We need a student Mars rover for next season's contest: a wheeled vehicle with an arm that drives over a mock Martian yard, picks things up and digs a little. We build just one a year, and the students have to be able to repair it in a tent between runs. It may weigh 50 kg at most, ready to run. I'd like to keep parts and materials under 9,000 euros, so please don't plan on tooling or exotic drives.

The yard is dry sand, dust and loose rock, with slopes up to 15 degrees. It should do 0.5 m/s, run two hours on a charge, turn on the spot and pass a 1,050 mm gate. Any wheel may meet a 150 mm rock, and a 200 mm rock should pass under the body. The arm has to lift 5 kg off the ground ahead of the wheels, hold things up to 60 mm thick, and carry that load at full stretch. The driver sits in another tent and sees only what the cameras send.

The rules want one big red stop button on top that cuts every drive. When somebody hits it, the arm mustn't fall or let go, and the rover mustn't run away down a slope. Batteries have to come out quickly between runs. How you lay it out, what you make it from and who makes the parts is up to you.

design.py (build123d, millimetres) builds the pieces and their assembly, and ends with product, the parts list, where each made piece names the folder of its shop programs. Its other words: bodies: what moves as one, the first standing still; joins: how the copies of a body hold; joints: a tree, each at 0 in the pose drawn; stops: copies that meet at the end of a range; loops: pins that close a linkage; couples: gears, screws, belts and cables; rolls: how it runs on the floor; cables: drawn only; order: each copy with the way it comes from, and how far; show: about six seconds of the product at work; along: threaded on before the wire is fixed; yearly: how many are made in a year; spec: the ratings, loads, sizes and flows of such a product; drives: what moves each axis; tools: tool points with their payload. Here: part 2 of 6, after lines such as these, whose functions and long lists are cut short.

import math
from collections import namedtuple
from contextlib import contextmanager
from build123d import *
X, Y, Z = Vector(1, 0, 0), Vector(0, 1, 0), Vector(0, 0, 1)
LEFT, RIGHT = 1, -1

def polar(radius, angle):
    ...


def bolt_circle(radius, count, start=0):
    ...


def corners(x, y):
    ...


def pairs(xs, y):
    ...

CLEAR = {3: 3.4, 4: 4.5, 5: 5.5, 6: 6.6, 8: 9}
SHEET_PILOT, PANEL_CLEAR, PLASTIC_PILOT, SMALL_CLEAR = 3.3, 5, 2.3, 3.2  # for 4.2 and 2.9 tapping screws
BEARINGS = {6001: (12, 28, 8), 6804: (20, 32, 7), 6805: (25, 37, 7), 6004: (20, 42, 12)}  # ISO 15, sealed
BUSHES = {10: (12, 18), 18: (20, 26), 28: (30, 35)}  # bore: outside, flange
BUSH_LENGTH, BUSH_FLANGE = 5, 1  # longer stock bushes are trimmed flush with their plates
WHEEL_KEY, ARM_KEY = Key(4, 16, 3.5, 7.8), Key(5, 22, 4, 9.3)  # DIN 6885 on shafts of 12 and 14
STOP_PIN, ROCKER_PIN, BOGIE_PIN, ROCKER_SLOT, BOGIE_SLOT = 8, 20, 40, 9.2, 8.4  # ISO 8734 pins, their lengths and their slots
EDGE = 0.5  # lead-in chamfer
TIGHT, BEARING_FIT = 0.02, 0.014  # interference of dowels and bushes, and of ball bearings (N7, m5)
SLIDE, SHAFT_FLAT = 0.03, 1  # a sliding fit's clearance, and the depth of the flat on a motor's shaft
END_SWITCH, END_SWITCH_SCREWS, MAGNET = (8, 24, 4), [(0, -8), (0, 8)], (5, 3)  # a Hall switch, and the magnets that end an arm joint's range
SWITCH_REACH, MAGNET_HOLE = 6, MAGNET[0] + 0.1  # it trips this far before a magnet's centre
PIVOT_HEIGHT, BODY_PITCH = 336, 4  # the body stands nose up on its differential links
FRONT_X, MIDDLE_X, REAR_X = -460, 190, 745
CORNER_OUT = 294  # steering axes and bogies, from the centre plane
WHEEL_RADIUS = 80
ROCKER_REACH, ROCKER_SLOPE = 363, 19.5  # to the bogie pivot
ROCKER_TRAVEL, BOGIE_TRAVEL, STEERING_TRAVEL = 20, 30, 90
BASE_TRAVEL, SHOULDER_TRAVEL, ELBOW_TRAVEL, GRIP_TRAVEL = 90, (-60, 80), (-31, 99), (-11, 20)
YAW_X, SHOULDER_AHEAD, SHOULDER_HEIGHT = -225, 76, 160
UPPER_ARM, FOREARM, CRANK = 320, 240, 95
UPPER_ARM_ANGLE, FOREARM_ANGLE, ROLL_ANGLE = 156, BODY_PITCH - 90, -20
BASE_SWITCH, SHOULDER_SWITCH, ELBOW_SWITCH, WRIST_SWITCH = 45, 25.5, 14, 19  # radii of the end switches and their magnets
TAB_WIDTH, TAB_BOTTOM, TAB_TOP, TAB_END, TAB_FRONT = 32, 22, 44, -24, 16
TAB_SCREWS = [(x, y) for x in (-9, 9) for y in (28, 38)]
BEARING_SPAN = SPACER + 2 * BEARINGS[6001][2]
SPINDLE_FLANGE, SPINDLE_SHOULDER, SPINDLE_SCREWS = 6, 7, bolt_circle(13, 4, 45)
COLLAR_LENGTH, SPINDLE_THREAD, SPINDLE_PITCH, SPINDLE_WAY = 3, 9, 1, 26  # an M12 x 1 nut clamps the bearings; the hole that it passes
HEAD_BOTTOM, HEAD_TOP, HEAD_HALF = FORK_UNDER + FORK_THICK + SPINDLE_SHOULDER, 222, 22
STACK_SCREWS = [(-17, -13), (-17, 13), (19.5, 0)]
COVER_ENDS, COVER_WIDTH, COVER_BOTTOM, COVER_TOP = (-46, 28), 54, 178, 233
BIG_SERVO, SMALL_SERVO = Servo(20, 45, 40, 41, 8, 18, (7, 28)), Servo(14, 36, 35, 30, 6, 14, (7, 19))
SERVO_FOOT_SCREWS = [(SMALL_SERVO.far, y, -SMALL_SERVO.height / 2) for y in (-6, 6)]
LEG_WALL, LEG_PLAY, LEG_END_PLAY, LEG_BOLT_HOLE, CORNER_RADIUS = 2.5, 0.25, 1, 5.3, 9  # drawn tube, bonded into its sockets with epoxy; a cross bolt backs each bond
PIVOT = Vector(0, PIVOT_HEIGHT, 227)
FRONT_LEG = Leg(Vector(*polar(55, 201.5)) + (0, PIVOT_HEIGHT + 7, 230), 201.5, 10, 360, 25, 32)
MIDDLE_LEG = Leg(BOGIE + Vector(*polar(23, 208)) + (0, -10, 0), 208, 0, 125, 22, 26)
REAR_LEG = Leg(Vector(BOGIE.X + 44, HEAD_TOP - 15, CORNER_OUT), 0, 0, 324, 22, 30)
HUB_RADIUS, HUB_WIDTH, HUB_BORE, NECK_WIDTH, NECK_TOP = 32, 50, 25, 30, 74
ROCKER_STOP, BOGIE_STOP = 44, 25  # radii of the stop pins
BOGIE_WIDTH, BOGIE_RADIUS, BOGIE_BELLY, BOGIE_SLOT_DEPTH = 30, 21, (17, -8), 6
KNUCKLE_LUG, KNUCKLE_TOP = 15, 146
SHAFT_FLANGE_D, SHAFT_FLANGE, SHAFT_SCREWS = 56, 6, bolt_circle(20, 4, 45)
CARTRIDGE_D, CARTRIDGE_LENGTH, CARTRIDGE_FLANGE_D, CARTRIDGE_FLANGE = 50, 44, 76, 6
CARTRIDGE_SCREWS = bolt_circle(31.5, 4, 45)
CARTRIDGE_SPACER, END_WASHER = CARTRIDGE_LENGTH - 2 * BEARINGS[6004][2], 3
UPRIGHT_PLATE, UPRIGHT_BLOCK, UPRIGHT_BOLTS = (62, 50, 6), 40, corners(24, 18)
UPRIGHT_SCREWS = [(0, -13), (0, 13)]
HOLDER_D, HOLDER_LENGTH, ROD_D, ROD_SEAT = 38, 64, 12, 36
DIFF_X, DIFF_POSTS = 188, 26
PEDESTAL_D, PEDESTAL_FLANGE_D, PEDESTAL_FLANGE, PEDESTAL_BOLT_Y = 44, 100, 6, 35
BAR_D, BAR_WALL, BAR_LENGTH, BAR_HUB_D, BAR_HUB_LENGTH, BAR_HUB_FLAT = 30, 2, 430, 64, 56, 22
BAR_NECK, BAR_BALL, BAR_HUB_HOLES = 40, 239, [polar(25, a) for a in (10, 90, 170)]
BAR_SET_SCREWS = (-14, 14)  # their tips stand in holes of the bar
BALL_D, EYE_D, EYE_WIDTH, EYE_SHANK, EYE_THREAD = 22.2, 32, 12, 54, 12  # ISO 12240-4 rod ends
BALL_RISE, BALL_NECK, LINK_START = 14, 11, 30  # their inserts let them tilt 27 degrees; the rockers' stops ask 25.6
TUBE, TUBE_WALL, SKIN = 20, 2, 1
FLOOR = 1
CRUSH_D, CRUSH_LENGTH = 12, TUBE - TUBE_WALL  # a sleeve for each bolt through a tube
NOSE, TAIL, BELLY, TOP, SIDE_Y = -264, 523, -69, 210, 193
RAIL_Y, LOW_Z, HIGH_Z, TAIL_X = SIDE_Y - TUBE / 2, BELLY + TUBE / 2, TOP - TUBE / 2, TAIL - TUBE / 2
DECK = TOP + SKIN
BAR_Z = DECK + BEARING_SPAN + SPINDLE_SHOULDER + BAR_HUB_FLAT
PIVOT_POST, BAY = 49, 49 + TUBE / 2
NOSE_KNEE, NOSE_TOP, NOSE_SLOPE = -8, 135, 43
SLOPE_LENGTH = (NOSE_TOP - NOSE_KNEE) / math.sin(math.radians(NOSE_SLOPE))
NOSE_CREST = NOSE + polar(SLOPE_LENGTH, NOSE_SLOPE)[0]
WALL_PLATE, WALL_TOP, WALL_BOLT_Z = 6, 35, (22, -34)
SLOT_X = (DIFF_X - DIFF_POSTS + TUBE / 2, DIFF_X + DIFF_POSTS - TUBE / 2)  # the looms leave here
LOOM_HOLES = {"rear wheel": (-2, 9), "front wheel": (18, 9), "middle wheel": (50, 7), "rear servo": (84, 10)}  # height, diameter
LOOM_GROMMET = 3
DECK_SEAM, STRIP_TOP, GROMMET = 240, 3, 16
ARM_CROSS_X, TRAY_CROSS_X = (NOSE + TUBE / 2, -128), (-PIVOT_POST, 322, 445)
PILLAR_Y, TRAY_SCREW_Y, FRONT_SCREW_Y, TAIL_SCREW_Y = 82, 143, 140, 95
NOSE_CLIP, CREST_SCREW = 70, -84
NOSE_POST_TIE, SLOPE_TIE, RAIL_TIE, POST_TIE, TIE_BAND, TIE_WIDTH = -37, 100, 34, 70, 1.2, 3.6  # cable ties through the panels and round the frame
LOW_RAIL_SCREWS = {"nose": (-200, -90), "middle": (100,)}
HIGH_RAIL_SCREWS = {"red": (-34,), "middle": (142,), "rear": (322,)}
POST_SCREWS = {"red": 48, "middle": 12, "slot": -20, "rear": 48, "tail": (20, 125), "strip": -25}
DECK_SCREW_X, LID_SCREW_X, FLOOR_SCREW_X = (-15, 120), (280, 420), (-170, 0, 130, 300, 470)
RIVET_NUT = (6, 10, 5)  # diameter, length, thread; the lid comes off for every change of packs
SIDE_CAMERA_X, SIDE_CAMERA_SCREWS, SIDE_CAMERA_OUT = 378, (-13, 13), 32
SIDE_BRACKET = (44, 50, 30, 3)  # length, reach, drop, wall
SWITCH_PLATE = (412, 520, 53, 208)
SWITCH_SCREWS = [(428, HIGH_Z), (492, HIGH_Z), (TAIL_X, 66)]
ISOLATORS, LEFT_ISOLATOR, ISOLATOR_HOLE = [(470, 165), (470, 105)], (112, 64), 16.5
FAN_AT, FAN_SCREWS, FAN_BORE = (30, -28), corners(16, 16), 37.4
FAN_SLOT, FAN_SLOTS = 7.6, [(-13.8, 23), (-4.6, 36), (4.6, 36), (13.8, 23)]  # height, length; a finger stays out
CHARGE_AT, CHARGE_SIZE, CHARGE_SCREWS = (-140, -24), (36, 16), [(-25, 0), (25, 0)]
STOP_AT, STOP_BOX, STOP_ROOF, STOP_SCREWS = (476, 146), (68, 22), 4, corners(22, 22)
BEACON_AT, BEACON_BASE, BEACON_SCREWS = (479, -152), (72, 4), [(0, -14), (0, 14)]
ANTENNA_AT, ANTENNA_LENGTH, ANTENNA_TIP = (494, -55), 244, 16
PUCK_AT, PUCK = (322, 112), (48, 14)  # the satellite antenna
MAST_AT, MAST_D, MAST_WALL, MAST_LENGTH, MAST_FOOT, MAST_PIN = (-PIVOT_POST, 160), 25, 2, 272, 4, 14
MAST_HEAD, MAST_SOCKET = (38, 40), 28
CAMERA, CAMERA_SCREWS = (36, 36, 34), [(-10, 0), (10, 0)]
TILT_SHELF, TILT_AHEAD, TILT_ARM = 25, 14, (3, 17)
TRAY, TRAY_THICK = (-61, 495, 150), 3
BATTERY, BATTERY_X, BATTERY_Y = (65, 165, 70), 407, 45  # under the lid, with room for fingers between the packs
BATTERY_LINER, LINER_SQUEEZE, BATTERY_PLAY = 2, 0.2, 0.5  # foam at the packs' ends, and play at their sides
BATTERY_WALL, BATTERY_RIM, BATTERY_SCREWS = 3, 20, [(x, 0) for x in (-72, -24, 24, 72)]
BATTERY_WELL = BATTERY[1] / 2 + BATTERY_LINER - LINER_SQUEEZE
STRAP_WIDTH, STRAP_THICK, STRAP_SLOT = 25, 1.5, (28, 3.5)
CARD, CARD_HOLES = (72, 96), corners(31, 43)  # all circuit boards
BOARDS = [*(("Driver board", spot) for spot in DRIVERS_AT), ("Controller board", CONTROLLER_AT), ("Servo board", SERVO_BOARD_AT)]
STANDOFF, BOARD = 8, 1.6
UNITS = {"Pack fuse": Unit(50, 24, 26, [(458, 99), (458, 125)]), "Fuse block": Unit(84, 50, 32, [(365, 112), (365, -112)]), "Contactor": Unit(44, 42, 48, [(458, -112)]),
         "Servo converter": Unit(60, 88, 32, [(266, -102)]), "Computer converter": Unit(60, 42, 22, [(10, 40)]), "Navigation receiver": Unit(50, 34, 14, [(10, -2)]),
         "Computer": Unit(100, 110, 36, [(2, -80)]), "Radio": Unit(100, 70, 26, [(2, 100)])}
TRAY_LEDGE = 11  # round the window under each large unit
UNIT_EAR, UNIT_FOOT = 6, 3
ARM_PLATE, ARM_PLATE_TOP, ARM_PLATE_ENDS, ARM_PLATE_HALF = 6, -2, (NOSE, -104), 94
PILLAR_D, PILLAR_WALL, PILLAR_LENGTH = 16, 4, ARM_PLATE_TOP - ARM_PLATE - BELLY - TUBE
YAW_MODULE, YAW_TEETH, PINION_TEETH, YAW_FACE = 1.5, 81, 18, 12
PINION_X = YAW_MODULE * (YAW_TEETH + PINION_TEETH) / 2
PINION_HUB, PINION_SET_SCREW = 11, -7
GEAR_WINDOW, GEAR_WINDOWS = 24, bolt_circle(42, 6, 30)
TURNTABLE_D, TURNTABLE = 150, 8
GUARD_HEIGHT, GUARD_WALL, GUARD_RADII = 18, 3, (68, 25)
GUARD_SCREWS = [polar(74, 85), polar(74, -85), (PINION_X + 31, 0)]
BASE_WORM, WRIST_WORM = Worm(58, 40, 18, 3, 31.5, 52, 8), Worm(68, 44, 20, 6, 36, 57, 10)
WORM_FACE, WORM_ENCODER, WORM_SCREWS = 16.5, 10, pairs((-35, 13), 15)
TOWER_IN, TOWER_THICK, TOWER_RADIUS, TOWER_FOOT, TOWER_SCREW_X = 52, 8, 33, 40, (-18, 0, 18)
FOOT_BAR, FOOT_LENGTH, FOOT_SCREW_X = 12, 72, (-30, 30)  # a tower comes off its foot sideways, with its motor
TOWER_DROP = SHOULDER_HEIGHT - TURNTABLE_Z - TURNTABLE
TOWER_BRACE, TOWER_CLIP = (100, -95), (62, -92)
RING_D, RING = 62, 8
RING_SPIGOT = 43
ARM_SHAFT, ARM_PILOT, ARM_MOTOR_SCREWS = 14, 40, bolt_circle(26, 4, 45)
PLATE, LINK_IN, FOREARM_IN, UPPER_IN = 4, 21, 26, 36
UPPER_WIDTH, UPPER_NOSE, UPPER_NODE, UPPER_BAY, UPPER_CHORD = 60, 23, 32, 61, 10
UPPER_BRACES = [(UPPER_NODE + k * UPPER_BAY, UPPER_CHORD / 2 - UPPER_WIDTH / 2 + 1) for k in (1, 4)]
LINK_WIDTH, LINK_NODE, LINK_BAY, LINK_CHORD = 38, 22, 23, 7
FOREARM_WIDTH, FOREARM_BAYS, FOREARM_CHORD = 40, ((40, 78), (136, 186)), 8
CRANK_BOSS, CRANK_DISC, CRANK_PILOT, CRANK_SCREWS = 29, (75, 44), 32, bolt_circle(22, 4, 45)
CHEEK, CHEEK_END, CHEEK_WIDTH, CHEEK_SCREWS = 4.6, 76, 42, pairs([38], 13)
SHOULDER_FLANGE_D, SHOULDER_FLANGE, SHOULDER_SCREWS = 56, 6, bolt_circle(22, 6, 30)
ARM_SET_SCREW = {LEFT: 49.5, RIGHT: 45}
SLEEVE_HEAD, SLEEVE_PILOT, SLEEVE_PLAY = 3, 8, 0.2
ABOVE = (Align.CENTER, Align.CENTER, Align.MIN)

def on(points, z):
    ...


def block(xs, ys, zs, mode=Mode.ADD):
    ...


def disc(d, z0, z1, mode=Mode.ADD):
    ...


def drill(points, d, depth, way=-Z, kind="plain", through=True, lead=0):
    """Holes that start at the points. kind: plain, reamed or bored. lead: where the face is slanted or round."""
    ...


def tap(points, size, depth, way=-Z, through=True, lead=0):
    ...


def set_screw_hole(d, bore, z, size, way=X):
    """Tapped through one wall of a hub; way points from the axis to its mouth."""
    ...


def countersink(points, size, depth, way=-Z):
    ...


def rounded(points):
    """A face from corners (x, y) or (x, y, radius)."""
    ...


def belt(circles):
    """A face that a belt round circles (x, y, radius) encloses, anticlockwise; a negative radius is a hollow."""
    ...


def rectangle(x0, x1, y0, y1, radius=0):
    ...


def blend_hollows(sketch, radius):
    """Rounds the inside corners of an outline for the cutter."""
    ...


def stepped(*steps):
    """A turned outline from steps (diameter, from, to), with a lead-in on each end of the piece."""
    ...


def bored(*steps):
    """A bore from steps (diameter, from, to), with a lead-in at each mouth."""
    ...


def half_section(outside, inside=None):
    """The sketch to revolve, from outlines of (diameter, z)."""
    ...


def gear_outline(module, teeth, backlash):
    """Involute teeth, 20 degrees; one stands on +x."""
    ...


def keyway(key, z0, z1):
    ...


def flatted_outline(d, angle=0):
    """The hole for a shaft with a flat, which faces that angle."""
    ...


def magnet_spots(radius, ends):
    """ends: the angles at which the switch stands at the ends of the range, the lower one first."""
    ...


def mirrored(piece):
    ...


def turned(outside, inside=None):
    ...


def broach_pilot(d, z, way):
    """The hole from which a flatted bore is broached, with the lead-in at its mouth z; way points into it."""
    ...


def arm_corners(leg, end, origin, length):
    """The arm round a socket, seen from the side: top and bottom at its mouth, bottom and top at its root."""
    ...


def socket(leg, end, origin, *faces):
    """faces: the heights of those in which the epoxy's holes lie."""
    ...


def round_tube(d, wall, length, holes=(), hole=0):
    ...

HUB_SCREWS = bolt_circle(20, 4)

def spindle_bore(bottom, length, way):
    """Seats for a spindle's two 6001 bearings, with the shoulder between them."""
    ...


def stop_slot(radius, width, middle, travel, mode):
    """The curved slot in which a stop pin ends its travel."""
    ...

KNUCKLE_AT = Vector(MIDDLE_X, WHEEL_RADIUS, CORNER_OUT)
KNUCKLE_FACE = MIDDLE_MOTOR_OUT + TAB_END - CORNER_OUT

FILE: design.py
def make_left_knuckle():
    under, half, top = TAB_TOP + 0.5, TAB_WIDTH / 2, KNUCKLE_TOP - WHEEL_RADIUS
    upper, lower, *_ = arm_corners(MIDDLE_LEG, 1, KNUCKLE_AT, 1)
    run = lambda corner, y: corner[0] + (y - corner[1]) / math.tan(math.radians(MIDDLE_LEG.angle))
    with BuildPart() as knuckle:
        outline = rounded([(-half, under), (run(lower, under), under), lower, upper, (run(upper, top), top, CORNER_RADIUS), (-half, top, 6)])
        extrude(Plane.XY.offset(BOGIE_WIDTH / 2) * outline, KNUCKLE_FACE - KNUCKLE_LUG - BOGIE_WIDTH / 2)
        extrude(Plane.XY.offset(KNUCKLE_FACE) * rounded([(-half, TAB_BOTTOM, 3), (half, TAB_BOTTOM, 3), (half, under, CORNER_RADIUS), (half + CORNER_RADIUS, under), (half, under + 1), (-half, under + 1)]), -KNUCKLE_LUG)
        drill(on(TAB_SCREWS, KNUCKLE_FACE - KNUCKLE_LUG), CLEAR[4], KNUCKLE_LUG, Z)
        socket(MIDDLE_LEG, 1, KNUCKLE_AT, BOGIE_WIDTH / 2)
    return knuckle.part


def make_right_knuckle():
    return mirrored(make_left_knuckle())


FRONT_AT, REAR_AT = Vector(FRONT_X, 0, CORNER_OUT), Vector(REAR_X, 0, CORNER_OUT)


def steering_head(outline, leg, origin, toward, *faces):
    with BuildPart() as head:
        extrude(rounded(outline), HEAD_HALF, both=True)
        spindle_bore(Y * HEAD_BOTTOM, HEAD_TOP - HEAD_BOTTOM, Y)
        tap([(toward * x, HEAD_TOP, z) for x, z in STACK_SCREWS], 4, 13, -Y, through=False)
        socket(leg, 1, origin, *faces)
    return head.part


def make_left_front_head():
    upper, lower, *_ = arm_corners(FRONT_LEG, 1, FRONT_AT, 1)
    slope, dip = math.tan(math.radians(FRONT_LEG.angle)), 46
    outline = [(-HEAD_HALF, HEAD_BOTTOM), (lower[0] - (lower[1] - HEAD_BOTTOM) / slope, HEAD_BOTTOM), lower, upper,
               (dip, upper[1] - (upper[0] - dip) * slope, CORNER_RADIUS), (COVER_ENDS[1], HEAD_TOP), (-HEAD_HALF, HEAD_TOP)]
    return steering_head(outline, FRONT_LEG, FRONT_AT, 1, HEAD_HALF)


def make_right_front_head():
    return mirrored(make_left_front_head())


def make_rear_head():
    upper, lower, *_ = arm_corners(REAR_LEG, 1, REAR_AT, 1)
    outline = [(HEAD_HALF, HEAD_BOTTOM), (HEAD_HALF, HEAD_TOP), upper, lower, (-34, lower[1], CORNER_RADIUS), (-HEAD_HALF, HEAD_BOTTOM)]
    return steering_head(outline, REAR_LEG, REAR_AT, -1, HEAD_HALF, -HEAD_HALF)


# ================================================================ pivot cartridges
CARTRIDGE_SECTION = (stepped((CARTRIDGE_D, -CARTRIDGE_LENGTH, -WALL_PLATE - CARTRIDGE_FLANGE), (CARTRIDGE_FLANGE_D, -WALL_PLATE - CARTRIDGE_FLANGE, -WALL_PLATE), (CARTRIDGE_D, -WALL_PLATE, 0)),
                     bored((42 - BEARING_FIT, -CARTRIDGE_LENGTH, 12 - CARTRIDGE_LENGTH), (37, 12 - CARTRIDGE_LENGTH, -12), (42 - BEARING_FIT, -12, 0)))
CARTRIDGE_SPACER_SECTION = stepped((26, 0, CARTRIDGE_SPACER)), [(20.2, 0), (20.2, CARTRIDGE_SPACER)]
END_WASHER_SECTION = stepped((26, 0, END_WASHER)), [(CLEAR[8], 0), (CLEAR[8], END_WASHER)]
SHAFT_END = 0.5 - CARTRIDGE_LENGTH
ROCKER_FLANGE_Z = PIVOT.Z + HUB_WIDTH / 2 - SIDE_Y - WALL_PLATE
ROCKER_SHAFT_SECTION = (stepped((20, SHAFT_END, 0), (HUB_BORE, 0, ROCKER_FLANGE_Z), (SHAFT_FLANGE_D, ROCKER_FLANGE_Z, ROCKER_FLANGE_Z + SHAFT_FLANGE)),)
BASE_SHAFT_SECTION = (stepped((20, SHAFT_END, 0), (26, 0, 1), (SHAFT_FLANGE_D, 1, 1 + SHAFT_FLANGE), (20, 1 + SHAFT_FLANGE, SHAFT_FLANGE + YAW_FACE + 7)),)


def make_cartridge():
    with BuildPart() as cartridge:
        revolve(half_section(*CARTRIDGE_SECTION), Axis.Z)
        drill(on(CARTRIDGE_SCREWS, -WALL_PLATE), CLEAR[5], CARTRIDGE_FLANGE)
    return cartridge.part


def make_cartridge_spacer():
    return turned(*CARTRIDGE_SPACER_SECTION)


def make_end_washer():
    return turned(*END_WASHER_SECTION)


def make_rocker_shaft():
    with BuildPart() as shaft:
        revolve(half_section(*ROCKER_SHAFT_SECTION), Axis.Z)
        tap([(0, 0, SHAFT_END)], 8, 16, Z, through=False)
        countersink(on(HUB_SCREWS, ROCKER_FLANGE_Z + SHAFT_FLANGE), 5, SHAFT_FLANGE)
    return shaft.part


def make_base_shaft():
    with BuildPart() as shaft:
        revolve(half_section(*BASE_SHAFT_SECTION), Axis.Z)
        tap([(0, 0, SHAFT_END)], 8, 16, Z, through=False)
        countersink(on(SHAFT_SCREWS, 1), 5, SHAFT_FLANGE, Z)
    return shaft.part


# ================================================================ differential
def make_upright_plate():
    length, width, thick = UPRIGHT_PLATE
    with BuildPart() as plate:
        with BuildSketch():
            RectangleRounded(length, width, 3)
        extrude(amount=thick)
        drill(on(UPRIGHT_BOLTS, thick), CLEAR[4], thick)
        countersink(on(UPRIGHT_SCREWS, thick), 5, thick)
    return plate.part


def make_upright_block():
    with BuildPart() as spacer:
        with BuildSketch():
            RectangleRounded(*UPRIGHT_PLATE[:2], 3)
            RectangleRounded(30, 34, 5, mode=Mode.SUBTRACT)
        extrude(amount=UPRIGHT_BLOCK)
        drill(on(UPRIGHT_BOLTS, UPRIGHT_BLOCK), CLEAR[4], UPRIGHT_BLOCK)
    return spacer.part


HOLDER_Z = NECK_TOP + 2 * UPRIGHT_PLATE[2] + UPRIGHT_BLOCK
ROD_Z = HOLDER_Z + HOLDER_LENGTH - ROD_SEAT
ROD_LENGTH = BAR_Z - BALL_RISE - ROD_Z
ROD_HOLDER_SECTION = (stepped((HOLDER_D, 0, HOLDER_LENGTH)),)
UPRIGHT_ROD_SECTION = (stepped((ROD_D, 0, ROD_LENGTH)),)
HOLDER_SET_SCREW = HOLDER_LENGTH - ROD_SEAT / 2


def make_rod_holder():
    with BuildPart() as holder:
        revolve(half_section(*ROD_HOLDER_SECTION), Axis.Z)
        drill([(0, 0, HOLDER_LENGTH)], ROD_D, ROD_SEAT, kind="reamed", through=False)
        tap(on(UPRIGHT_SCREWS, 0), 5, 12, Z, through=False)
        set_screw_hole(HOLDER_D, ROD_D, HOLDER_SET_SCREW, 6)
    return holder.part


def make_upright_rod():
    with BuildPart() as rod:
        revolve(half_section(*UPRIGHT_ROD_SECTION), Axis.Z)
        tap([(0, 0, ROD_LENGTH)], 8, 14, through=False)
    return rod.part


LINK_LENGTH = math.hypot(DIFF_X, BAR_BALL - PIVOT.Z)
LINK_END, LINK_THREAD = LINK_LENGTH - LINK_START, EYE_SHANK - LINK_START + 3
DIFFERENTIAL_LINK_SECTION = ([(17, LINK_START), (21, LINK_START + 14), (22, LINK_START + 34), (21, LINK_START + 60), (17, LINK_END)],)


def make_differential_link():
    with BuildPart() as link:
        revolve(half_section(*DIFFERENTIAL_LINK_SECTION), Axis.Z)
        tap([(0, 0, LINK_START)], EYE_THREAD, LINK_THREAD, Z, through=False)
        tap([(0, 0, LINK_END)], EYE_THREAD, LINK_THREAD, through=False)
    return link.part


def make_differential_bar():
    return round_tube(BAR_D, BAR_WALL, BAR_LENGTH, [BAR_LENGTH / 2 + y for y in BAR_SET_SCREWS], 6.1)


PLUG_HEAD = BAR_BALL - BALL_RISE - BAR_LENGTH / 2
BAR_PLUG_SECTION = (stepped((BAR_D - 2 * BAR_WALL - 0.1, -20, 0), (BAR_D, 0, 4))[:-2] + [(BAR_D, 4), (BAR_D - 12, PLUG_HEAD)],)  # bonded in


def make_bar_plug():
    with BuildPart() as plug:
        revolve(half_section(*BAR_PLUG_SECTION), Axis.Z)
        tap([(0, 0, PLUG_HEAD)], 8, 14, through=False)
    return plug.part


BAR_HUB_END = BAR_HUB_LENGTH / 2 + 9
BAR_HUB_SIDE = [(BAR_HUB_D, BAR_HUB_LENGTH / 2 - 3), (BAR_HUB_D - 6, BAR_HUB_LENGTH / 2), (BAR_NECK, BAR_HUB_LENGTH / 2), (BAR_NECK, BAR_HUB_END - EDGE), (BAR_NECK - 2 * EDGE, BAR_HUB_END)]
BAR_HUB_SECTION = [(d, -z) for d, z in BAR_HUB_SIDE[::-1]] + BAR_HUB_SIDE, bored((BAR_D + LEG_PLAY, -BAR_HUB_END, BAR_HUB_END))  # the drawn tube slides in and is bonded


def make_bar_hub():
    with BuildPart() as hub:
        revolve(half_section(*BAR_HUB_SECTION), Axis.Z)
        block((-BAR_HUB_D, BAR_HUB_D), (-BAR_HUB_D, -BAR_HUB_FLAT), (-BAR_HUB_END, BAR_HUB_END), Mode.SUBTRACT)
        drill([(0, -BAR_HUB_FLAT, 0)], 12, BAR_HUB_FLAT - 8, Y, "reamed")
        tap([(x, -BAR_HUB_FLAT, z) for x, z in SPINDLE_SCREWS], 4, BAR_HUB_FLAT - 8, Y)
        tap([(0, BAR_HUB_D / 2, z) for z in BAR_SET_SCREWS], 6, BAR_HUB_D / 2 - 10, -Y)
        for way in (1, -1):
            drill(on(BAR_HUB_HOLES, way * BAR_HUB_LENGTH / 2), 4, 6, Z * -way, through=False)
    return hub.part


PEDESTAL_BOLTS = corners(DIFF_POSTS, PEDESTAL_BOLT_Y)
PEDESTAL_SECTION = (stepped((PEDESTAL_FLANGE_D, 0, PEDESTAL_FLANGE), (62, PEDESTAL_FLANGE, 16), (PEDESTAL_D, 16, BEARING_SPAN)),
                    bored((28 - BEARING_FIT, 0, 8), (24, 8, BEARING_SPAN - 8), (28 - BEARING_FIT, BEARING_SPAN - 8, BEARING_SPAN)))


def make_pedestal():
    with BuildPart() as pedestal:
        revolve(half_section(*PEDESTAL_SECTION), Axis.Z)
        drill(on(PEDESTAL_BOLTS, PEDESTAL_FLANGE), CLEAR[6], PEDESTAL_FLANGE)
    return pedestal.part


# ================================================================ frame: square tubes along z, drilled through along x and y
Member = namedtuple("Member", "start end along_x along_y mitres rivet_nuts", defaults=((), (), (0, 0), ()))
INNER_Y = SIDE_Y - TUBE
FRAME_CLEAR = CLEAR[6]
ARM_CLIP_Y = 13
KNEE_MITRE, CREST_MITRE = (90 - NOSE_SLOPE) / 2, NOSE_SLOPE / 2
KNEE_SETBACK, CREST_SETBACK = (TUBE / 2 * math.tan(math.radians(a)) for a in (KNEE_MITRE, CREST_MITRE))


def pilots(*places):
    return [(z, SHEET_PILOT) for z in places]


def both_sides(y, d):
    return [(-y, d), (y, d)]


def post(along_x, along_y):
    return Member(BELLY + TUBE, TOP - TUBE, along_x, along_y)


def cross(along_x, along_y=()):
    return Member(-INNER_Y, INNER_Y, along_x, along_y)


CAMERA_SCREW_X = [SIDE_CAMERA_X + x for x in SIDE_CAMERA_SCREWS]
MEMBERS = {
    "Bottom rail": Member(NOSE, TAIL, pilots(*FLOOR_SCREW_X), pilots(*sum(LOW_RAIL_SCREWS.values(), ()))),
    "Top rail": Member(-BAY, TAIL, pilots(*DECK_SCREW_X), pilots(*sum(HIGH_RAIL_SCREWS.values(), ()), *CAMERA_SCREW_X, *(x for x, _ in SWITCH_SCREWS[:2])), rivet_nuts=LID_SCREW_X),
    "Pivot post": post((), pilots(POST_SCREWS["red"]) + [(z, FRAME_CLEAR) for z in WALL_BOLT_Z]),
    "Slot post": post((), pilots(POST_SCREWS["middle"], POST_SCREWS["slot"])),
    "Tail post": post(pilots(*POST_SCREWS["tail"], POST_SCREWS["strip"]), pilots(POST_SCREWS["rear"], SWITCH_SCREWS[2][1])),
    "Arm cross": cross(both_sides(PILLAR_Y, FRAME_CLEAR), both_sides(FRONT_SCREW_Y, SHEET_PILOT)),
    "Tray cross": cross(both_sides(TRAY_SCREW_Y, SHEET_PILOT)),
    "Deck cross": cross(both_sides(PEDESTAL_BOLT_Y, FRAME_CLEAR)),
    "Mast cross": cross([(MAST_AT[1], FRAME_CLEAR), *pilots(ARM_CLIP_Y)]),
    "Tail cross": cross((), both_sides(TAIL_SCREW_Y, SHEET_PILOT) + pilots(*SIDE_CAMERA_SCREWS)),
    "Nose post": Member(BELLY + TUBE, NOSE_KNEE - KNEE_SETBACK, (), (), (0, -KNEE_MITRE)),
    "Nose slope": Member(KNEE_SETBACK, SLOPE_LENGTH - CREST_SETBACK, (), pilots(NOSE_CLIP), (KNEE_MITRE, -CREST_MITRE)),
    "Nose crest": Member(NOSE_CREST + CREST_SETBACK, -BAY, (), pilots(CREST_SCREW), (CREST_MITRE, 0)),
}


def frame_tube(name):
    member = MEMBERS[name]
    with BuildPart() as tube:
        with BuildSketch(Plane.XY.offset(member.start - TUBE)):
            Rectangle(TUBE, TUBE)
            Rectangle(TUBE - 2 * TUBE_WALL, TUBE - 2 * TUBE_WALL, mode=Mode.SUBTRACT)
        extrude(amount=member.end - member.start + 2 * TUBE)
        for z, mitre, keep in zip(member[:2], member.mitres, (Keep.TOP, Keep.BOTTOM)):
            split(bisect_by=Plane((0, 0, z), z_dir=Z.rotate(Axis.Y, -mitre)), keep=keep)
        for way, holes in ((X, member.along_x), (Y, member.along_y)):
            for z, d in holes:
                drill([way * (-TUBE / 2) + Z * z], d, TUBE, way)
                if d > SHEET_PILOT:
                    drill([way * (-TUBE / 2) + Z * z], CRUSH_D + 0.2, TUBE_WALL + 1, way)
        for z in member.rivet_nuts:
            drill([X * (TUBE / 2) + Z * z], RIVET_NUT[0], TUBE_WALL + 1, -X)
    return tube.part


CRUSH_SLEEVE_SECTION = stepped((CRUSH_D, 0, CRUSH_LENGTH)), [(CLEAR[6], 0), (CLEAR[6], CRUSH_LENGTH)]


def make_crush_sleeve():
    return turned(*CRUSH_SLEEVE_SECTION)


def make_bottom_rail():
    return frame_tube("Bottom rail")


def make_top_rail():
    return frame_tube("Top rail")


def make_pivot_post():
    return frame_tube("Pivot post")


def make_slot_post():
    return frame_tube("Slot post")


def make_tail_post():
    return frame_tube("Tail post")


def make_arm_cross():
    return frame_tube("Arm cross")


def make_tray_cross():
    return frame_tube("Tray cross")


def make_deck_cross():
    return frame_tube("Deck cross")


def make_mast_cross():
    return frame_tube("Mast cross")


def make_tail_cross():
    return frame_tube("Tail cross")


def make_nose_post():
    return frame_tube("Nose post")


def make_nose_slope():
    return frame_tube("Nose slope")


def make_nose_crest():
    return frame_tube("Nose crest")


# ================================================================ panels: side panels in (x, z), end panels in (y, z), decks in (x, y)
def panel(outline, screws, thick=SKIN, holes=(), windows=()):
    with BuildPart() as sheet:
        with BuildSketch():
            add(outline)
            for window in windows:
                add(window, mode=Mode.SUBTRACT)
        extrude(amount=thick)
        for points, d in [(screws, PANEL_CLEAR), *holes]:
            drill(on(points, thick), d, thick)
    return sheet.part


def shifted(points, by):
    return [(x + by[0], y + by[1]) for x, y in points]


SLOPE_START = Vector(NOSE, NOSE_KNEE) + polar(TUBE / 2, NOSE_SLOPE - 90)
NOSE_PANEL_SCREWS = [(CREST_SCREW, NOSE_TOP - TUBE / 2), *((x, LOW_Z) for x in LOW_RAIL_SCREWS["nose"])]
TIE_HOLE = TUBE / 2 + TIE_BAND / 2  # from the middle of the tube
SLOPE_TIE_AT = SLOPE_START + polar(SLOPE_TIE, NOSE_SLOPE)
RED_PLATE_TIES = [(RAIL_TIE, HIGH_Z - TIE_HOLE), (TIE_HOLE - PIVOT_POST, POST_TIE)]
NOSE_PANEL_TIES = [(NOSE + TUBE / 2 + TIE_HOLE, NOSE_POST_TIE), tuple(SLOPE_TIE_AT + polar(TIE_HOLE, NOSE_SLOPE - 90))[:2], (-TIE_HOLE - PIVOT_POST, POST_TIE)]
RED_PLATE_SCREWS = [*((x, HIGH_Z) for x in HIGH_RAIL_SCREWS["red"]), (-PIVOT_POST, POST_SCREWS["red"]), (PIVOT_POST, POST_SCREWS["red"])]
MIDDLE_PANEL_SCREWS = [(HIGH_RAIL_SCREWS["middle"][0], HIGH_Z), (DIFF_X - DIFF_POSTS, POST_SCREWS["middle"]), (LOW_RAIL_SCREWS["middle"][0], LOW_Z)]
REAR_PANEL_SCREWS = [(HIGH_RAIL_SCREWS["rear"][0], HIGH_Z), (DIFF_X + DIFF_POSTS, POST_SCREWS["slot"]), (TAIL_X, POST_SCREWS["rear"])]
BRACKET_SCREWS = [(x, HIGH_Z) for x in CAMERA_SCREW_X]
TAIL_PANEL_SCREWS = [(y, z) for z, y in pairs(POST_SCREWS["tail"], RAIL_Y) + pairs([HIGH_Z], TAIL_SCREW_Y)]
TAIL_STRIP_SCREWS = [(y, z) for z, y in pairs([POST_SCREWS["strip"]], RAIL_Y) + pairs([LOW_Z], TAIL_SCREW_Y)]
FRONT_PANEL_SCREWS = [(y, z) for z, y in pairs([LOW_Z], FRONT_SCREW_Y)]
WALL_BOLTS = [(x, z) for z, x in pairs(WALL_BOLT_Z, PIVOT_POST)]
PILLARS = pairs(ARM_CROSS_X, PILLAR_Y)
SEAM = 0.5
DECK_CABLES = (MAST_AT[0] + 34, MAST_AT[1] - 22)
LID_CABLES = [(SIDE_CAMERA_X - 30, -150), (SIDE_CAMERA_X - 30, 150), (480, 30)]  # for the cameras at the sides and on the tail


def make_nose_panel():
    bay = [(-BAY - SEAM, WALL_TOP + SEAM, 1), (BAY, WALL_TOP + SEAM), (BAY, TOP), (-BAY, TOP), (-BAY, NOSE_TOP - 2, 1)]  # behind the red plate
    return panel(rounded([(NOSE, BELLY, 2), (-BAY - SEAM, BELLY), *bay, (NOSE_CREST + 1, NOSE_TOP - 2, 2), (NOSE, NOSE_KNEE - 3, 2)]), NOSE_PANEL_SCREWS + RED_PLATE_SCREWS + NOSE_PANEL_TIES + RED_PLATE_TIES)


def make_red_plate():
    return panel(rectangle(-BAY, BAY, WALL_TOP + SEAM, TOP, 1), RED_PLATE_SCREWS + RED_PLATE_TIES)


def middle_panel(holes):
    return panel(rectangle(BAY + SEAM, SLOT_X[0] - 2, BELLY, TOP, 1), MIDDLE_PANEL_SCREWS, holes=holes)


def make_left_middle_panel():
    return middle_panel([([LEFT_ISOLATOR], ISOLATOR_HOLE)])


def make_right_middle_panel():
    return middle_panel([])


def rear_panel(screws, holes):
    return panel(rectangle(SLOT_X[1] + 4, TAIL, BELLY, TOP, 1), REAR_PANEL_SCREWS + BRACKET_SCREWS + screws, holes=holes)


def make_left_rear_panel():
    return rear_panel([], [])


def make_right_rear_panel():
    return rear_panel(SWITCH_SCREWS, [(ISOLATORS, ISOLATOR_HOLE)])


def make_switch_plate():
    return panel(rectangle(*SWITCH_PLATE, 2), SWITCH_SCREWS, holes=[(ISOLATORS, ISOLATOR_HOLE)])


def make_tail_panel():
    return panel(rectangle(-SIDE_Y, SIDE_Y, STRIP_TOP + SEAM, TOP, 1), TAIL_PANEL_SCREWS + [(y, HIGH_Z) for y in SIDE_CAMERA_SCREWS])


def make_tail_strip():
    (y, z), (length, height) = CHARGE_AT, CHARGE_SIZE
    holes = [(shifted(FAN_SCREWS, FAN_AT) + shifted(CHARGE_SCREWS, CHARGE_AT), CLEAR[3])]
    grille = [Pos(FAN_AT[0], FAN_AT[1] + rise) * rectangle(-run / 2, run / 2, -FAN_SLOT / 2, FAN_SLOT / 2, 3) for rise, run in FAN_SLOTS]
    return panel(rectangle(-SIDE_Y, SIDE_Y, BELLY, STRIP_TOP, 1), TAIL_STRIP_SCREWS, holes=holes, windows=[rectangle(y - length / 2 - 0.5, y + length / 2 + 0.5, z - height / 2 - 0.5, z + height / 2 + 0.5, 1), *grille])


def make_front_panel():
    return panel(rectangle(-SIDE_Y, SIDE_Y, BELLY, NOSE_KNEE - 3, 2), FRONT_PANEL_SCREWS + [(y, z) for z, y in pairs([NOSE_POST_TIE], RAIL_Y - TIE_HOLE)])


def make_floor():
    return panel(rectangle(NOSE, TAIL, -SIDE_Y, SIDE_Y, 2), pairs(FLOOR_SCREW_X, RAIL_Y), FLOOR, holes=[(PILLARS, 18)])


def make_deck():
    holes = [([(DIFF_X, 0)], SPINDLE_WAY), (shifted(PEDESTAL_BOLTS, (DIFF_X, 0)) + [MAST_AT], CLEAR[6]), ([DECK_CABLES], GROMMET)]
    return panel(rectangle(-BAY, DECK_SEAM, -SIDE_Y, SIDE_Y, 2), pairs(DECK_SCREW_X, RAIL_Y) + pairs([RAIL_TIE], RAIL_Y - TIE_HOLE), holes=holes)


def make_lid():
    holes = [([STOP_AT], 46), (shifted(STOP_SCREWS, STOP_AT), SMALL_CLEAR), (shifted(BEACON_SCREWS, BEACON_AT), CLEAR[4]), ([BEACON_AT], 10), (LID_CABLES, GROMMET), ([ANTENNA_AT, PUCK_AT], 8.5)]
    return panel(rectangle(DECK_SEAM + 2 * SEAM, TAIL, -SIDE_Y, SIDE_Y, 2), pairs(LID_SCREW_X, RAIL_Y), holes=holes)


def make_wall_plate():
    with BuildPart() as plate:
        with BuildSketch():
            add(rectangle(-BAY, BAY, BELLY, WALL_TOP, 2))
            Circle(CARTRIDGE_D / 2 + 0.15, mode=Mode.SUBTRACT)
            for middle in (BODY_PITCH - ROCKER_SLOPE, 180 - BODY_PITCH + ROCKER_SLOPE):  # one for each side of the rover
                stop_slot(ROCKER_STOP, ROCKER_SLOT, middle, ROCKER_TRAVEL, Mode.SUBTRACT)
        extrude(amount=WALL_PLATE)
        tap(on(CARTRIDGE_SCREWS, WALL_PLATE), 5, WALL_PLATE)
        countersink(on(WALL_BOLTS, WALL_PLATE), 6, WALL_PLATE)
    return plate.part


def make_loom_grommet():
    """Shuts the slot between two posts, and grips the looms; their plugs pass through its slit."""
    half, heights = DIFF_POSTS + TUBE / 2, [z for z, _ in LOOM_HOLES.values()]
    with BuildPart() as sheet:
        with BuildSketch():
            add(rectangle(-half, half, BELLY + TUBE + 1, TOP - TUBE - 1, 3))
            add(rectangle(-1, 1, min(heights), max(heights)), mode=Mode.SUBTRACT)
            for z, d in LOOM_HOLES.values():
                with Locations((0, z)):
                    Circle(d / 2, mode=Mode.SUBTRACT)
        extrude(amount=LOOM_GROMMET)
    return sheet.part


# ================================================================ equipment tray
def unit_screws(unit):
    return [(way * (unit.length / 2 + UNIT_EAR), 0) for way in (-1, 1)]


def make_tray():
    boards = [p for _, spot in BOARDS for p in shifted(CARD_HOLES, spot)]
    units = [p for unit in UNITS.values() for spot in unit.spots for p in shifted(unit_screws(unit), spot)] + shifted(BATTERY_SCREWS, (BATTERY_X, 0))
    with BuildPart() as tray:
        with BuildSketch():
            add(rectangle(TRAY[0], TRAY[1], -TRAY[2], TRAY[2], 6))
            with Locations(*(spot for _, spot in BOARDS)):  # air for the undersides
                RectangleRounded(CARD[0] - 12, CARD[1] - 22, 6, mode=Mode.SUBTRACT)
            for unit in (unit for unit in UNITS.values() if unit.width >= 50):
                with Locations(*unit.spots):
                    RectangleRounded(unit.length - TRAY_LEDGE, unit.width - 2 * TRAY_LEDGE, 6, mode=Mode.SUBTRACT)
            with Locations(*pairs([BATTERY_X], BATTERY_Y)):
                with GridLocations(BATTERY[1] / 2 + 5, 0, 2, 1):
                    RectangleRounded(BATTERY[1] / 3, BATTERY[0] - 2 * TRAY_LEDGE, 6, mode=Mode.SUBTRACT)
                with GridLocations(0, BATTERY[0] + STRAP_THICK, 1, 2):
                    RectangleRounded(*STRAP_SLOT, 1, mode=Mode.SUBTRACT)
        extrude(amount=TRAY_THICK)
        drill(on(pairs(TRAY_CROSS_X, TRAY_SCREW_Y), TRAY_THICK), PANEL_CLEAR, TRAY_THICK)
        tap(on(boards + units, TRAY_THICK), 3, TRAY_THICK)
    return tray.part


def make_battery_frame():
    half = BATTERY[0] / 2 + BATTERY_PLAY
    trough, outside = BATTERY_Y - half - BATTERY_WALL, BATTERY_Y + half + BATTERY_WALL
    with BuildPart() as frame:
        with BuildSketch():
            RectangleRounded(2 * (BATTERY_WELL + BATTERY_WALL), 2 * outside, 3)
            with GridLocations(0, 2 * BATTERY_Y, 1, 2):
                Rectangle(2 * BATTERY_WELL, 2 * half, mode=Mode.SUBTRACT)
                Rectangle(STRAP_SLOT[0], 2 * (half + BATTERY_WALL), mode=Mode.SUBTRACT)
        extrude(amount=BATTERY_RIM)
        block((-BATTERY_WELL, BATTERY_WELL), (-trough, trough), (UNIT_FOOT, BATTERY_RIM), Mode.SUBTRACT)
        drill(on(BATTERY_SCREWS, UNIT_FOOT), CLEAR[3], UNIT_FOOT)
    return frame.part


def make_battery_liner():
    with BuildPart() as liner:
        with BuildSketch():
            RectangleRounded(BATTERY[0] - 25, BATTERY_RIM - 4, 3)
        extrude(amount=BATTERY_LINER)
    return liner.part


def board():
    with BuildPart() as laminate:
        with BuildSketch():
            Rectangle(*CARD)
            with Locations(*CARD_HOLES):
                Circle(SMALL_CLEAR / 2, mode=Mode.SUBTRACT)
        extrude(amount=BOARD)
    return laminate.part


def make_driver_board():
    return board()


def make_controller_board():
    return board()


def make_servo_board():
    return board()


# ================================================================ deck fittings and mast
def make_stop_box():
    side, height = STOP_BOX
    with BuildPart() as box:
        with BuildSketch():
            RectangleRounded(side, side, 4)
        extrude(amount=height)
        chamfer(box.edges().group_by(Axis.Z)[-1], 1)
        disc(48, 0, height - STOP_ROOF, Mode.SUBTRACT)
        drill([(0, 0, height)], 22.3, STOP_ROOF)  # IEC 60947-5-1 panel hole
        drill(on(STOP_SCREWS, 0), PLASTIC_PILOT, 12, Z, through=False)
    return box.part

def make_beacon_base():
    side, thick = BEACON_BASE
    with BuildPart() as base:
        with BuildSketch():
            RectangleRounded(side, side, 8)
        extrude(amount=thick)
        drill([(0, 0, thick)], 10, thick)
        drill(on(BEACON_SCREWS, thick), CLEAR[4], thick)
    return base.part


SIDE_CAMERA_HOLES = [(SIDE_CAMERA_OUT, z) for z, _ in CAMERA_SCREWS]


def make_camera_bracket():
    """Angle stock along z: x runs outboard and y down."""
    length, reach, drop, wall = SIDE_BRACKET
    with BuildPart() as bracket:
        extrude(rounded([(0, 0), (reach, 0), (reach, wall), (wall, wall), (wall, drop), (0, drop)]), length / 2, both=True)
        drill([(0, DECK - HIGH_Z, z) for z in SIDE_CAMERA_SCREWS], PANEL_CLEAR, wall, X)
        drill([(x, 0, z) for x, z in SIDE_CAMERA_HOLES], CLEAR[3], wall, Y)
    return bracket.part


MAST_FOOT_SECTION = (stepped((28, 0, MAST_FOOT), (MAST_D - 2 * MAST_WALL - 0.1, MAST_FOOT, 44)),)  # bonded in


def make_mast_foot():
    with BuildPart() as foot:
        revolve(half_section(*MAST_FOOT_SECTION), Axis.Z)
        tap([(0, 0, 0)], 6, 16, Z, through=False)
    return foot.part


def make_mast():
    return round_tube(MAST_D, MAST_WALL, MAST_LENGTH, [MAST_LENGTH - MAST_PIN], CLEAR[4])


MAST_HEAD_TOP = MAST_HEAD[1] - MAST_SOCKET
MAST_SERVO_SCREWS = [(y, 0) for _, y, _ in SERVO_FOOT_SCREWS]


def make_mast_head():
    with BuildPart() as head:
        with BuildSketch(Plane.XY.offset(-MAST_SOCKET)):
            RectangleRounded(MAST_HEAD[0], MAST_HEAD[0], 6)
        extrude(amount=MAST_HEAD[1])
        disc(MAST_D + 0.4, -MAST_SOCKET, 0, Mode.SUBTRACT)
        drill([(MAST_HEAD[0] / 2, 0, -MAST_PIN)], CLEAR[4], MAST_HEAD[0], -X)
        drill(on(MAST_SERVO_SCREWS, MAST_HEAD_TOP), CLEAR[3], MAST_HEAD_TOP)
    return head.part


TILT_CAMERA_HOLES = [(x - TILT_AHEAD, TILT_SHELF, -SMALL_SERVO.height / 2) for x, _ in CAMERA_SCREWS]


def make_tilt_bracket():
    """On the mast servo's shaft (z); y is up."""
    with BuildPart() as bracket:
        with BuildSketch(Plane.XY.offset(TILT_ARM[0])):
            add(belt([(0, 0, 9), (16 - TILT_AHEAD, TILT_SHELF + 4, 0), (-16 - TILT_AHEAD, TILT_SHELF + 4, 0)]))
        extrude(amount=TILT_ARM[1] - TILT_ARM[0])
        with BuildSketch():  # for the shaft and its flat
            Circle(SMALL_SERVO.shaft / 2 + 0.1)
            with Locations((SMALL_SERVO.shaft - 0.9, 0)):
                Rectangle(SMALL_SERVO.shaft, SMALL_SERVO.shaft, mode=Mode.SUBTRACT)
        extrude(amount=SMALL_SERVO.reach, mode=Mode.SUBTRACT)
        drill([(0, 0, TILT_ARM[1])], CLEAR[3], TILT_ARM[1])
        block((-16 - TILT_AHEAD, 16 - TILT_AHEAD), (TILT_SHELF, TILT_SHELF + 4), (-SMALL_SERVO.height, TILT_ARM[1]))
        drill(TILT_CAMERA_HOLES, CLEAR[3], 4, Y)
    return bracket.part


# ================================================================ arm base (origin on the base axis)
BASE_MOTOR_SCREWS = [(PINION_X - x, y) for x, y in WORM_SCREWS]
FOOT_Y = TOWER_IN - FOOT_BAR / 2
FOOT_SCREWS, TOWER_SCREWS = pairs(FOOT_SCREW_X, FOOT_Y), [(SHOULDER_AHEAD + x, FOOT_BAR / 2 - TOWER_DROP) for x in TOWER_SCREW_X]
BASE_MAGNETS, BASE_LEAD_SLOT = magnet_spots(BASE_SWITCH, (90 - BASE_TRAVEL, 90 + BASE_TRAVEL)), (14, 32)


def make_arm_plate():
    with BuildPart() as plate:
        with BuildSketch():
            add(rectangle(ARM_PLATE_ENDS[0] - YAW_X, ARM_PLATE_ENDS[1] - YAW_X, -ARM_PLATE_HALF, ARM_PLATE_HALF, 8))
            Circle(CARTRIDGE_D / 2 + 0.15, mode=Mode.SUBTRACT)
            with Locations((PINION_X, 0)):
                Circle(15.5, mode=Mode.SUBTRACT)  # the pinion passes through
            add(rectangle(*BASE_LEAD_SLOT, BASE_SWITCH - 3.5, BASE_SWITCH + 3.5, 3), mode=Mode.SUBTRACT)
        extrude(amount=ARM_PLATE)
        tap(on(CARTRIDGE_SCREWS, ARM_PLATE), 5, ARM_PLATE)
        tap(on(GUARD_SCREWS + [(x, BASE_SWITCH) for _, x in END_SWITCH_SCREWS], ARM_PLATE), 3, ARM_PLATE)
        drill(on(BASE_MOTOR_SCREWS, ARM_PLATE), CLEAR[4], ARM_PLATE)
        drill(on(shifted(PILLARS, (-YAW_X, 0)), ARM_PLATE), CLEAR[6], ARM_PLATE)
    return plate.part


def make_pillar():
    return round_tube(PILLAR_D, PILLAR_WALL, PILLAR_LENGTH)


BASE_GEAR_SECTION = [(YAW_MODULE * (YAW_TEETH + 2), z) for z in (0, YAW_FACE)], bored((20, 0, YAW_FACE))
BASE_PINION_SECTION = ([(19, -PINION_HUB), (20, EDGE - PINION_HUB), (20, 0), *((YAW_MODULE * (PINION_TEETH + 2), z) for z in (0, YAW_FACE - 1))],
                       broach_pilot(BASE_WORM.shaft, -PINION_HUB, 1) + broach_pilot(BASE_WORM.shaft, YAW_FACE - 1, -1)[::-1])
BACKLASH = 0.15


def make_base_gear():
    with BuildPart() as gear:
        revolve(half_section(*BASE_GEAR_SECTION), Axis.Z)
        extrude(gear_outline(YAW_MODULE, YAW_TEETH, BACKLASH), YAW_FACE, mode=Mode.INTERSECT)
        drill(on(SHAFT_SCREWS, YAW_FACE), CLEAR[5], YAW_FACE)
        drill(on(GEAR_WINDOWS, YAW_FACE), GEAR_WINDOW, YAW_FACE)
        drill(on(BASE_MAGNETS, 0), MAGNET_HOLE, MAGNET[1], Z, through=False)
    return gear.part


def make_base_pinion():
    with BuildPart() as pinion:
        revolve(half_section(*BASE_PINION_SECTION), Axis.Z)
        extrude(gear_outline(YAW_MODULE, PINION_TEETH, BACKLASH), 2 * YAW_FACE, both=True, mode=Mode.INTERSECT)
        extrude(flatted_outline(BASE_WORM.shaft), 2 * YAW_FACE, both=True, mode=Mode.SUBTRACT)
        set_screw_hole(20, BASE_WORM.shaft, PINION_SET_SCREW, 5)
    return pinion.part


def make_gear_guard():
    large, small = GUARD_RADII
    wall = lambda less: belt([(0, 0, large - less), (PINION_X, 0, small - less)])
    with BuildPart() as guard:
        extrude(wall(0), GUARD_HEIGHT)
        with BuildSketch():
            with Locations(*GUARD_SCREWS):
                Circle(8)
        extrude(amount=UNIT_FOOT)
        extrude(wall(GUARD_WALL), GUARD_HEIGHT, mode=Mode.SUBTRACT)
        with Locations(*BASE_MOTOR_SCREWS[2:]):
            Cylinder(4.5, 3, align=ABOVE, mode=Mode.SUBTRACT)  # room for the motor's screws
        drill(on(GUARD_SCREWS, UNIT_FOOT), CLEAR[3], UNIT_FOOT)
    return guard.part


def make_turntable():
    with BuildPart() as table:
        disc(TURNTABLE_D, 0, TURNTABLE)
        drill([(0, 0, TURNTABLE)], 20, TURNTABLE, kind="reamed")
        tap(on(SHAFT_SCREWS, TURNTABLE), 5, TURNTABLE)
        countersink(on(FOOT_SCREWS, 0), 5, TURNTABLE, Z)
    return table.part


def make_tower_foot():
    """Square bar along z; x is up."""
    with BuildPart() as foot:
        Box(FOOT_BAR, FOOT_BAR, FOOT_LENGTH)
        tap([(FOOT_BAR / 2, 0, z) for z in FOOT_SCREW_X], 5, FOOT_BAR, -X)
        tap([(0, FOOT_BAR / 2, z) for z in TOWER_SCREW_X], 5, FOOT_BAR, -Y)
    return foot.part


def make_tower():
    """Origin on the shoulder axis; it leans forward at 45 degrees."""
    front, rear, offset = SHOULDER_AHEAD - TOWER_FOOT, SHOULDER_AHEAD + TOWER_FOOT, TOWER_RADIUS * math.sqrt(2)
    outline = [(front, -TOWER_DROP), (rear, -TOWER_DROP), (rear, offset - rear, 20), (0, offset, TOWER_RADIUS), (-offset, 0, TOWER_RADIUS), (front, -offset - front, 25)]
    with BuildPart() as tower:
        extrude(rounded(outline), TOWER_THICK)
        drill([(0, 0, TOWER_THICK)], RING_SPIGOT, TOWER_THICK, kind="bored")
        drill(on([*ARM_MOTOR_SCREWS, *TOWER_SCREWS, TOWER_BRACE], TOWER_THICK), CLEAR[5], TOWER_THICK)
        tap(on([TOWER_CLIP], TOWER_THICK), 4, TOWER_THICK)
        tap(on(shifted(END_SWITCH_SCREWS, (SHOULDER_SWITCH, 0)), TOWER_THICK), 3, TOWER_THICK)
    return tower.part


MOTOR_RING_SECTION = (stepped((RING_SPIGOT - SLIDE, -TOWER_THICK, 0), (RING_D, 0, RING)),  # it holds both the bearing and the gearhead's pilot, so they are in line
                      bored((BEARINGS[6805][1] - BEARING_FIT, -TOWER_THICK, 0), (34, 0, RING - 3.5), (ARM_PILOT, RING - 3.5, RING)))


def make_motor_ring():
    with BuildPart() as ring:
        revolve(half_section(*MOTOR_RING_SECTION), Axis.Z)
        drill(on(ARM_MOTOR_SCREWS, RING), CLEAR[5], RING)
    return ring.part


# ================================================================ arm (z runs outward from the centre plane)
TOWER_OUT, UPPER_OUT, FOREARM_OUT = TOWER_IN + TOWER_THICK, UPPER_IN + PLATE, FOREARM_IN + PLATE
JOURNAL, JOURNAL_END = TOWER_OUT - BEARINGS[6805][2], TOWER_OUT + RING - 4
CRANK_STEP, CRANK_KEY = UPPER_IN - BUSH_FLANGE - 0.1, UPPER_OUT - 2
SHOULDER_HUB_SECTION = (stepped((SHOULDER_FLANGE_D, UPPER_OUT, UPPER_OUT + SHOULDER_FLANGE), (28, UPPER_OUT + SHOULDER_FLANGE, JOURNAL), (25, JOURNAL, JOURNAL_END)),
                        bored((ARM_SHAFT, UPPER_OUT, JOURNAL_END)))
CRANK_SHAFT_SECTION = (stepped((27.95, 0.5 - UPPER_OUT, -CRANK_STEP), (CRANK_PILOT, -CRANK_STEP, -FOREARM_IN), (53, -FOREARM_IN, FOREARM_IN),
                               (CRANK_PILOT, FOREARM_IN, CRANK_STEP), (27.95, CRANK_STEP, JOURNAL), (25, JOURNAL, JOURNAL_END)),
                       bored((21, 0.5 - UPPER_OUT, CRANK_KEY), (ARM_SHAFT, CRANK_KEY, JOURNAL_END)))


def make_shoulder_hub():
    with BuildPart() as hub:
        revolve(half_section(*SHOULDER_HUB_SECTION), Axis.Z)
        keyway(ARM_KEY, UPPER_OUT, JOURNAL_END)
        set_screw_hole(28, ARM_SHAFT, ARM_SET_SCREW[LEFT], 4, -X)
        countersink(on(SHOULDER_SCREWS, UPPER_OUT + SHOULDER_FLANGE), 4, SHOULDER_FLANGE)
    return hub.part


def make_crank_shaft():
    with BuildPart() as shaft:
        revolve(half_section(*CRANK_SHAFT_SECTION), Axis.Z)
        keyway(ARM_KEY, CRANK_KEY, JOURNAL_END)
        set_screw_hole(28, ARM_SHAFT, ARM_SET_SCREW[RIGHT], 4, -X)
        for way in (1, -1):
            tap(on(CRANK_SCREWS, way * FOREARM_IN), 4, 10, Z * -way, through=False)
    return shaft.part


SHOULDER_MAGNETS = magnet_spots(SHOULDER_SWITCH, [angle - UPPER_ARM_ANGLE for angle in SHOULDER_TRAVEL])
ELBOW_MAGNETS = magnet_spots(ELBOW_SWITCH, [angle + 180 + UPPER_ARM_ANGLE - FOREARM_ANGLE for angle in ELBOW_TRAVEL])


def window(points, web):
    """A truss window: the triangle between three nodes, less half a web all round."""
    a, b, c = (Vector(*p) for p in points)
    sides = [(b - c).length, (c - a).length, (a - b).length]
    centre, inradius = (a * sides[0] + b * sides[1] + c * sides[2]) / sum(sides), (b - a).cross(c - a).length / sum(sides)
    return rounded([(*tuple(centre + (p - centre) * (1 - web / 2 / inradius))[:2], 2) for p in (a, b, c)])


def make_upper_arm_plate():
    """x runs from the shoulder to the elbow, and y down."""
    half, web = UPPER_WIDTH / 2, 8
    chord = half - UPPER_CHORD + web / 2
    with BuildPart() as plate:
        with BuildSketch():
            add(belt([(0, 0, half), (UPPER_ARM - 24, 8 - half, 8), (UPPER_ARM, 0, UPPER_NOSE), (UPPER_ARM - 24, half - 8, 8)]))
            for bay in range(4):
                x0, x1, y = UPPER_NODE + bay * UPPER_BAY, UPPER_NODE + (bay + 1) * UPPER_BAY, chord * (1 if bay % 2 else -1)
                add([window([(x0, y), (x1, y), (x1, -y)], web), window([(x0, y), (x0, -y), (x1, -y)], web)], mode=Mode.SUBTRACT)
        extrude(amount=PLATE)
        drill([(0, 0, PLATE)], BUSHES[28][0] - TIGHT, PLATE, kind="reamed")
        drill([(UPPER_ARM, 0, PLATE)], BUSHES[10][0] - TIGHT, PLATE, kind="reamed")
        drill(on(UPPER_BRACES, PLATE), CLEAR[4], PLATE)
        tap(on(SHOULDER_SCREWS, PLATE), 4, PLATE)
        drill(on(SHOULDER_MAGNETS, PLATE), MAGNET_HOLE, PLATE)
        tap(on(shifted(END_SWITCH_SCREWS, (UPPER_ARM - ELBOW_SWITCH, 0)), PLATE), 3, PLATE)
    return plate.part


def make_link_plate():
    web = 7
    chord = LINK_WIDTH / 2 - LINK_CHORD + web / 2
    with BuildPart() as plate:
        with BuildSketch():
            add(belt([(0, 0, LINK_WIDTH / 2), (UPPER_ARM, 0, LINK_WIDTH / 2)]))
            for k in range(11):
                x, y = LINK_NODE + k * LINK_BAY, chord * (1 if k % 2 else -1)
                add(window([(x, y), (x + LINK_BAY, -y), (x + 2 * LINK_BAY, y)], web), mode=Mode.SUBTRACT)
        extrude(amount=PLATE)
        drill([(0, 0, PLATE), (UPPER_ARM, 0, PLATE)], SLEEVE_PILOT, PLATE, kind="reamed")
    return plate.part


def make_forearm_plate():
    half, web = FOREARM_WIDTH / 2, 6
    chord, end = half - FOREARM_CHORD + web / 2, FOREARM + WRIST_WORM.end
    with BuildPart() as plate:
        with BuildSketch():
            add(rounded([(-half, -half, half), (end, -half, 5), (end, half, 5), (-half, half, half)]))
            for x0, x1 in FOREARM_BAYS:
                add([window([(x0, chord), (x0, -chord), (x1, -chord)], web), window([(x0, chord), (x1, chord), (x1, -chord)], web)], mode=Mode.SUBTRACT)
        extrude(amount=PLATE)
        drill([(0, 0, PLATE)], SLEEVE_PILOT, PLATE, kind="reamed")
        drill([(CRANK, 0, PLATE)], BUSHES[10][0] - TIGHT, PLATE, kind="reamed")
        drill([(FOREARM, 0, PLATE)], BUSHES[18][0] - TIGHT, PLATE, kind="reamed")
        drill(on(shifted(bolt_circle(16, 4, 45), (CRANK, 0)), PLATE), 4.2, PLATE)
        drill(on(shifted(WORM_SCREWS, (FOREARM, 0)), PLATE), CLEAR[4], PLATE)
        drill(on(ELBOW_MAGNETS, PLATE), MAGNET_HOLE, PLATE)
        tap(on(shifted(END_SWITCH_SCREWS, (FOREARM - WRIST_SWITCH, 0)), PLATE), 3, PLATE)
    return plate.part


def make_crank_plate():
    middle, radius = CRANK_DISC
    with BuildPart() as plate:
        with BuildSketch() as outline:
            add(belt([(0, 0, CRANK_BOSS), (middle, 0, CRANK_BOSS)]))
            with Locations((middle, 0)):
                Circle(radius)
            blend_hollows(outline, CORNER_RADIUS)
            Circle(CRANK_PILOT / 2 + 0.15, mode=Mode.SUBTRACT)
            for angle in (-100, -50, 50, 100):
                SlotArc(Edge.make_three_point_arc(*(Vector(middle, 0) + polar(radius - 8, angle + a) for a in (-14, 0, 14))), 5, mode=Mode.SUBTRACT)
        extrude(amount=PLATE)
        drill([(CRANK, 0, PLATE)], BUSHES[10][0] - TIGHT, PLATE, kind="reamed")
        countersink(on(CRANK_SCREWS, PLATE), 4, PLATE)
        tap(on(CHEEK_SCREWS, PLATE), 3, PLATE)
    return plate.part


def make_crank_cheek():
    with BuildPart() as cheek:
        with BuildSketch():
            Circle(CRANK_BOSS)
            add(rectangle(0, CHEEK_END, -CHEEK_WIDTH / 2, CHEEK_WIDTH / 2, 3))
            Circle(CRANK_PILOT / 2 + 0.25, mode=Mode.SUBTRACT)
        extrude(amount=CHEEK)
        countersink(on(CHEEK_SCREWS, CHEEK), 3, CHEEK)
        drill(on(shifted(corners(6, 8), (CHEEK_END - 18, 0)), CHEEK), 3.4, CHEEK)
    return cheek.part


def brace_section(d, half):
    return (stepped((d, -half, half)),)


TOWER_BRACE_SECTION, UPPER_BRACE_SECTION = brace_section(14, TOWER_IN), brace_section(10, UPPER_IN)
ELBOW_BRACE_SECTION, LINK_BRACE_SECTION = brace_section(14, FOREARM_IN), brace_section(14, LINK_IN)


def brace(section, size, depth=14):
    half = section[0][-1][1]
    with BuildPart() as spacer:
        revolve(half_section(*section), Axis.Z)
        for way in (1, -1):
            tap([(0, 0, way * half)], size, depth, Z * -way, through=False)
    return spacer.part


def make_tower_brace():
    return brace(TOWER_BRACE_SECTION, 5)


def make_upper_brace():
    return brace(UPPER_BRACE_SECTION, 4)
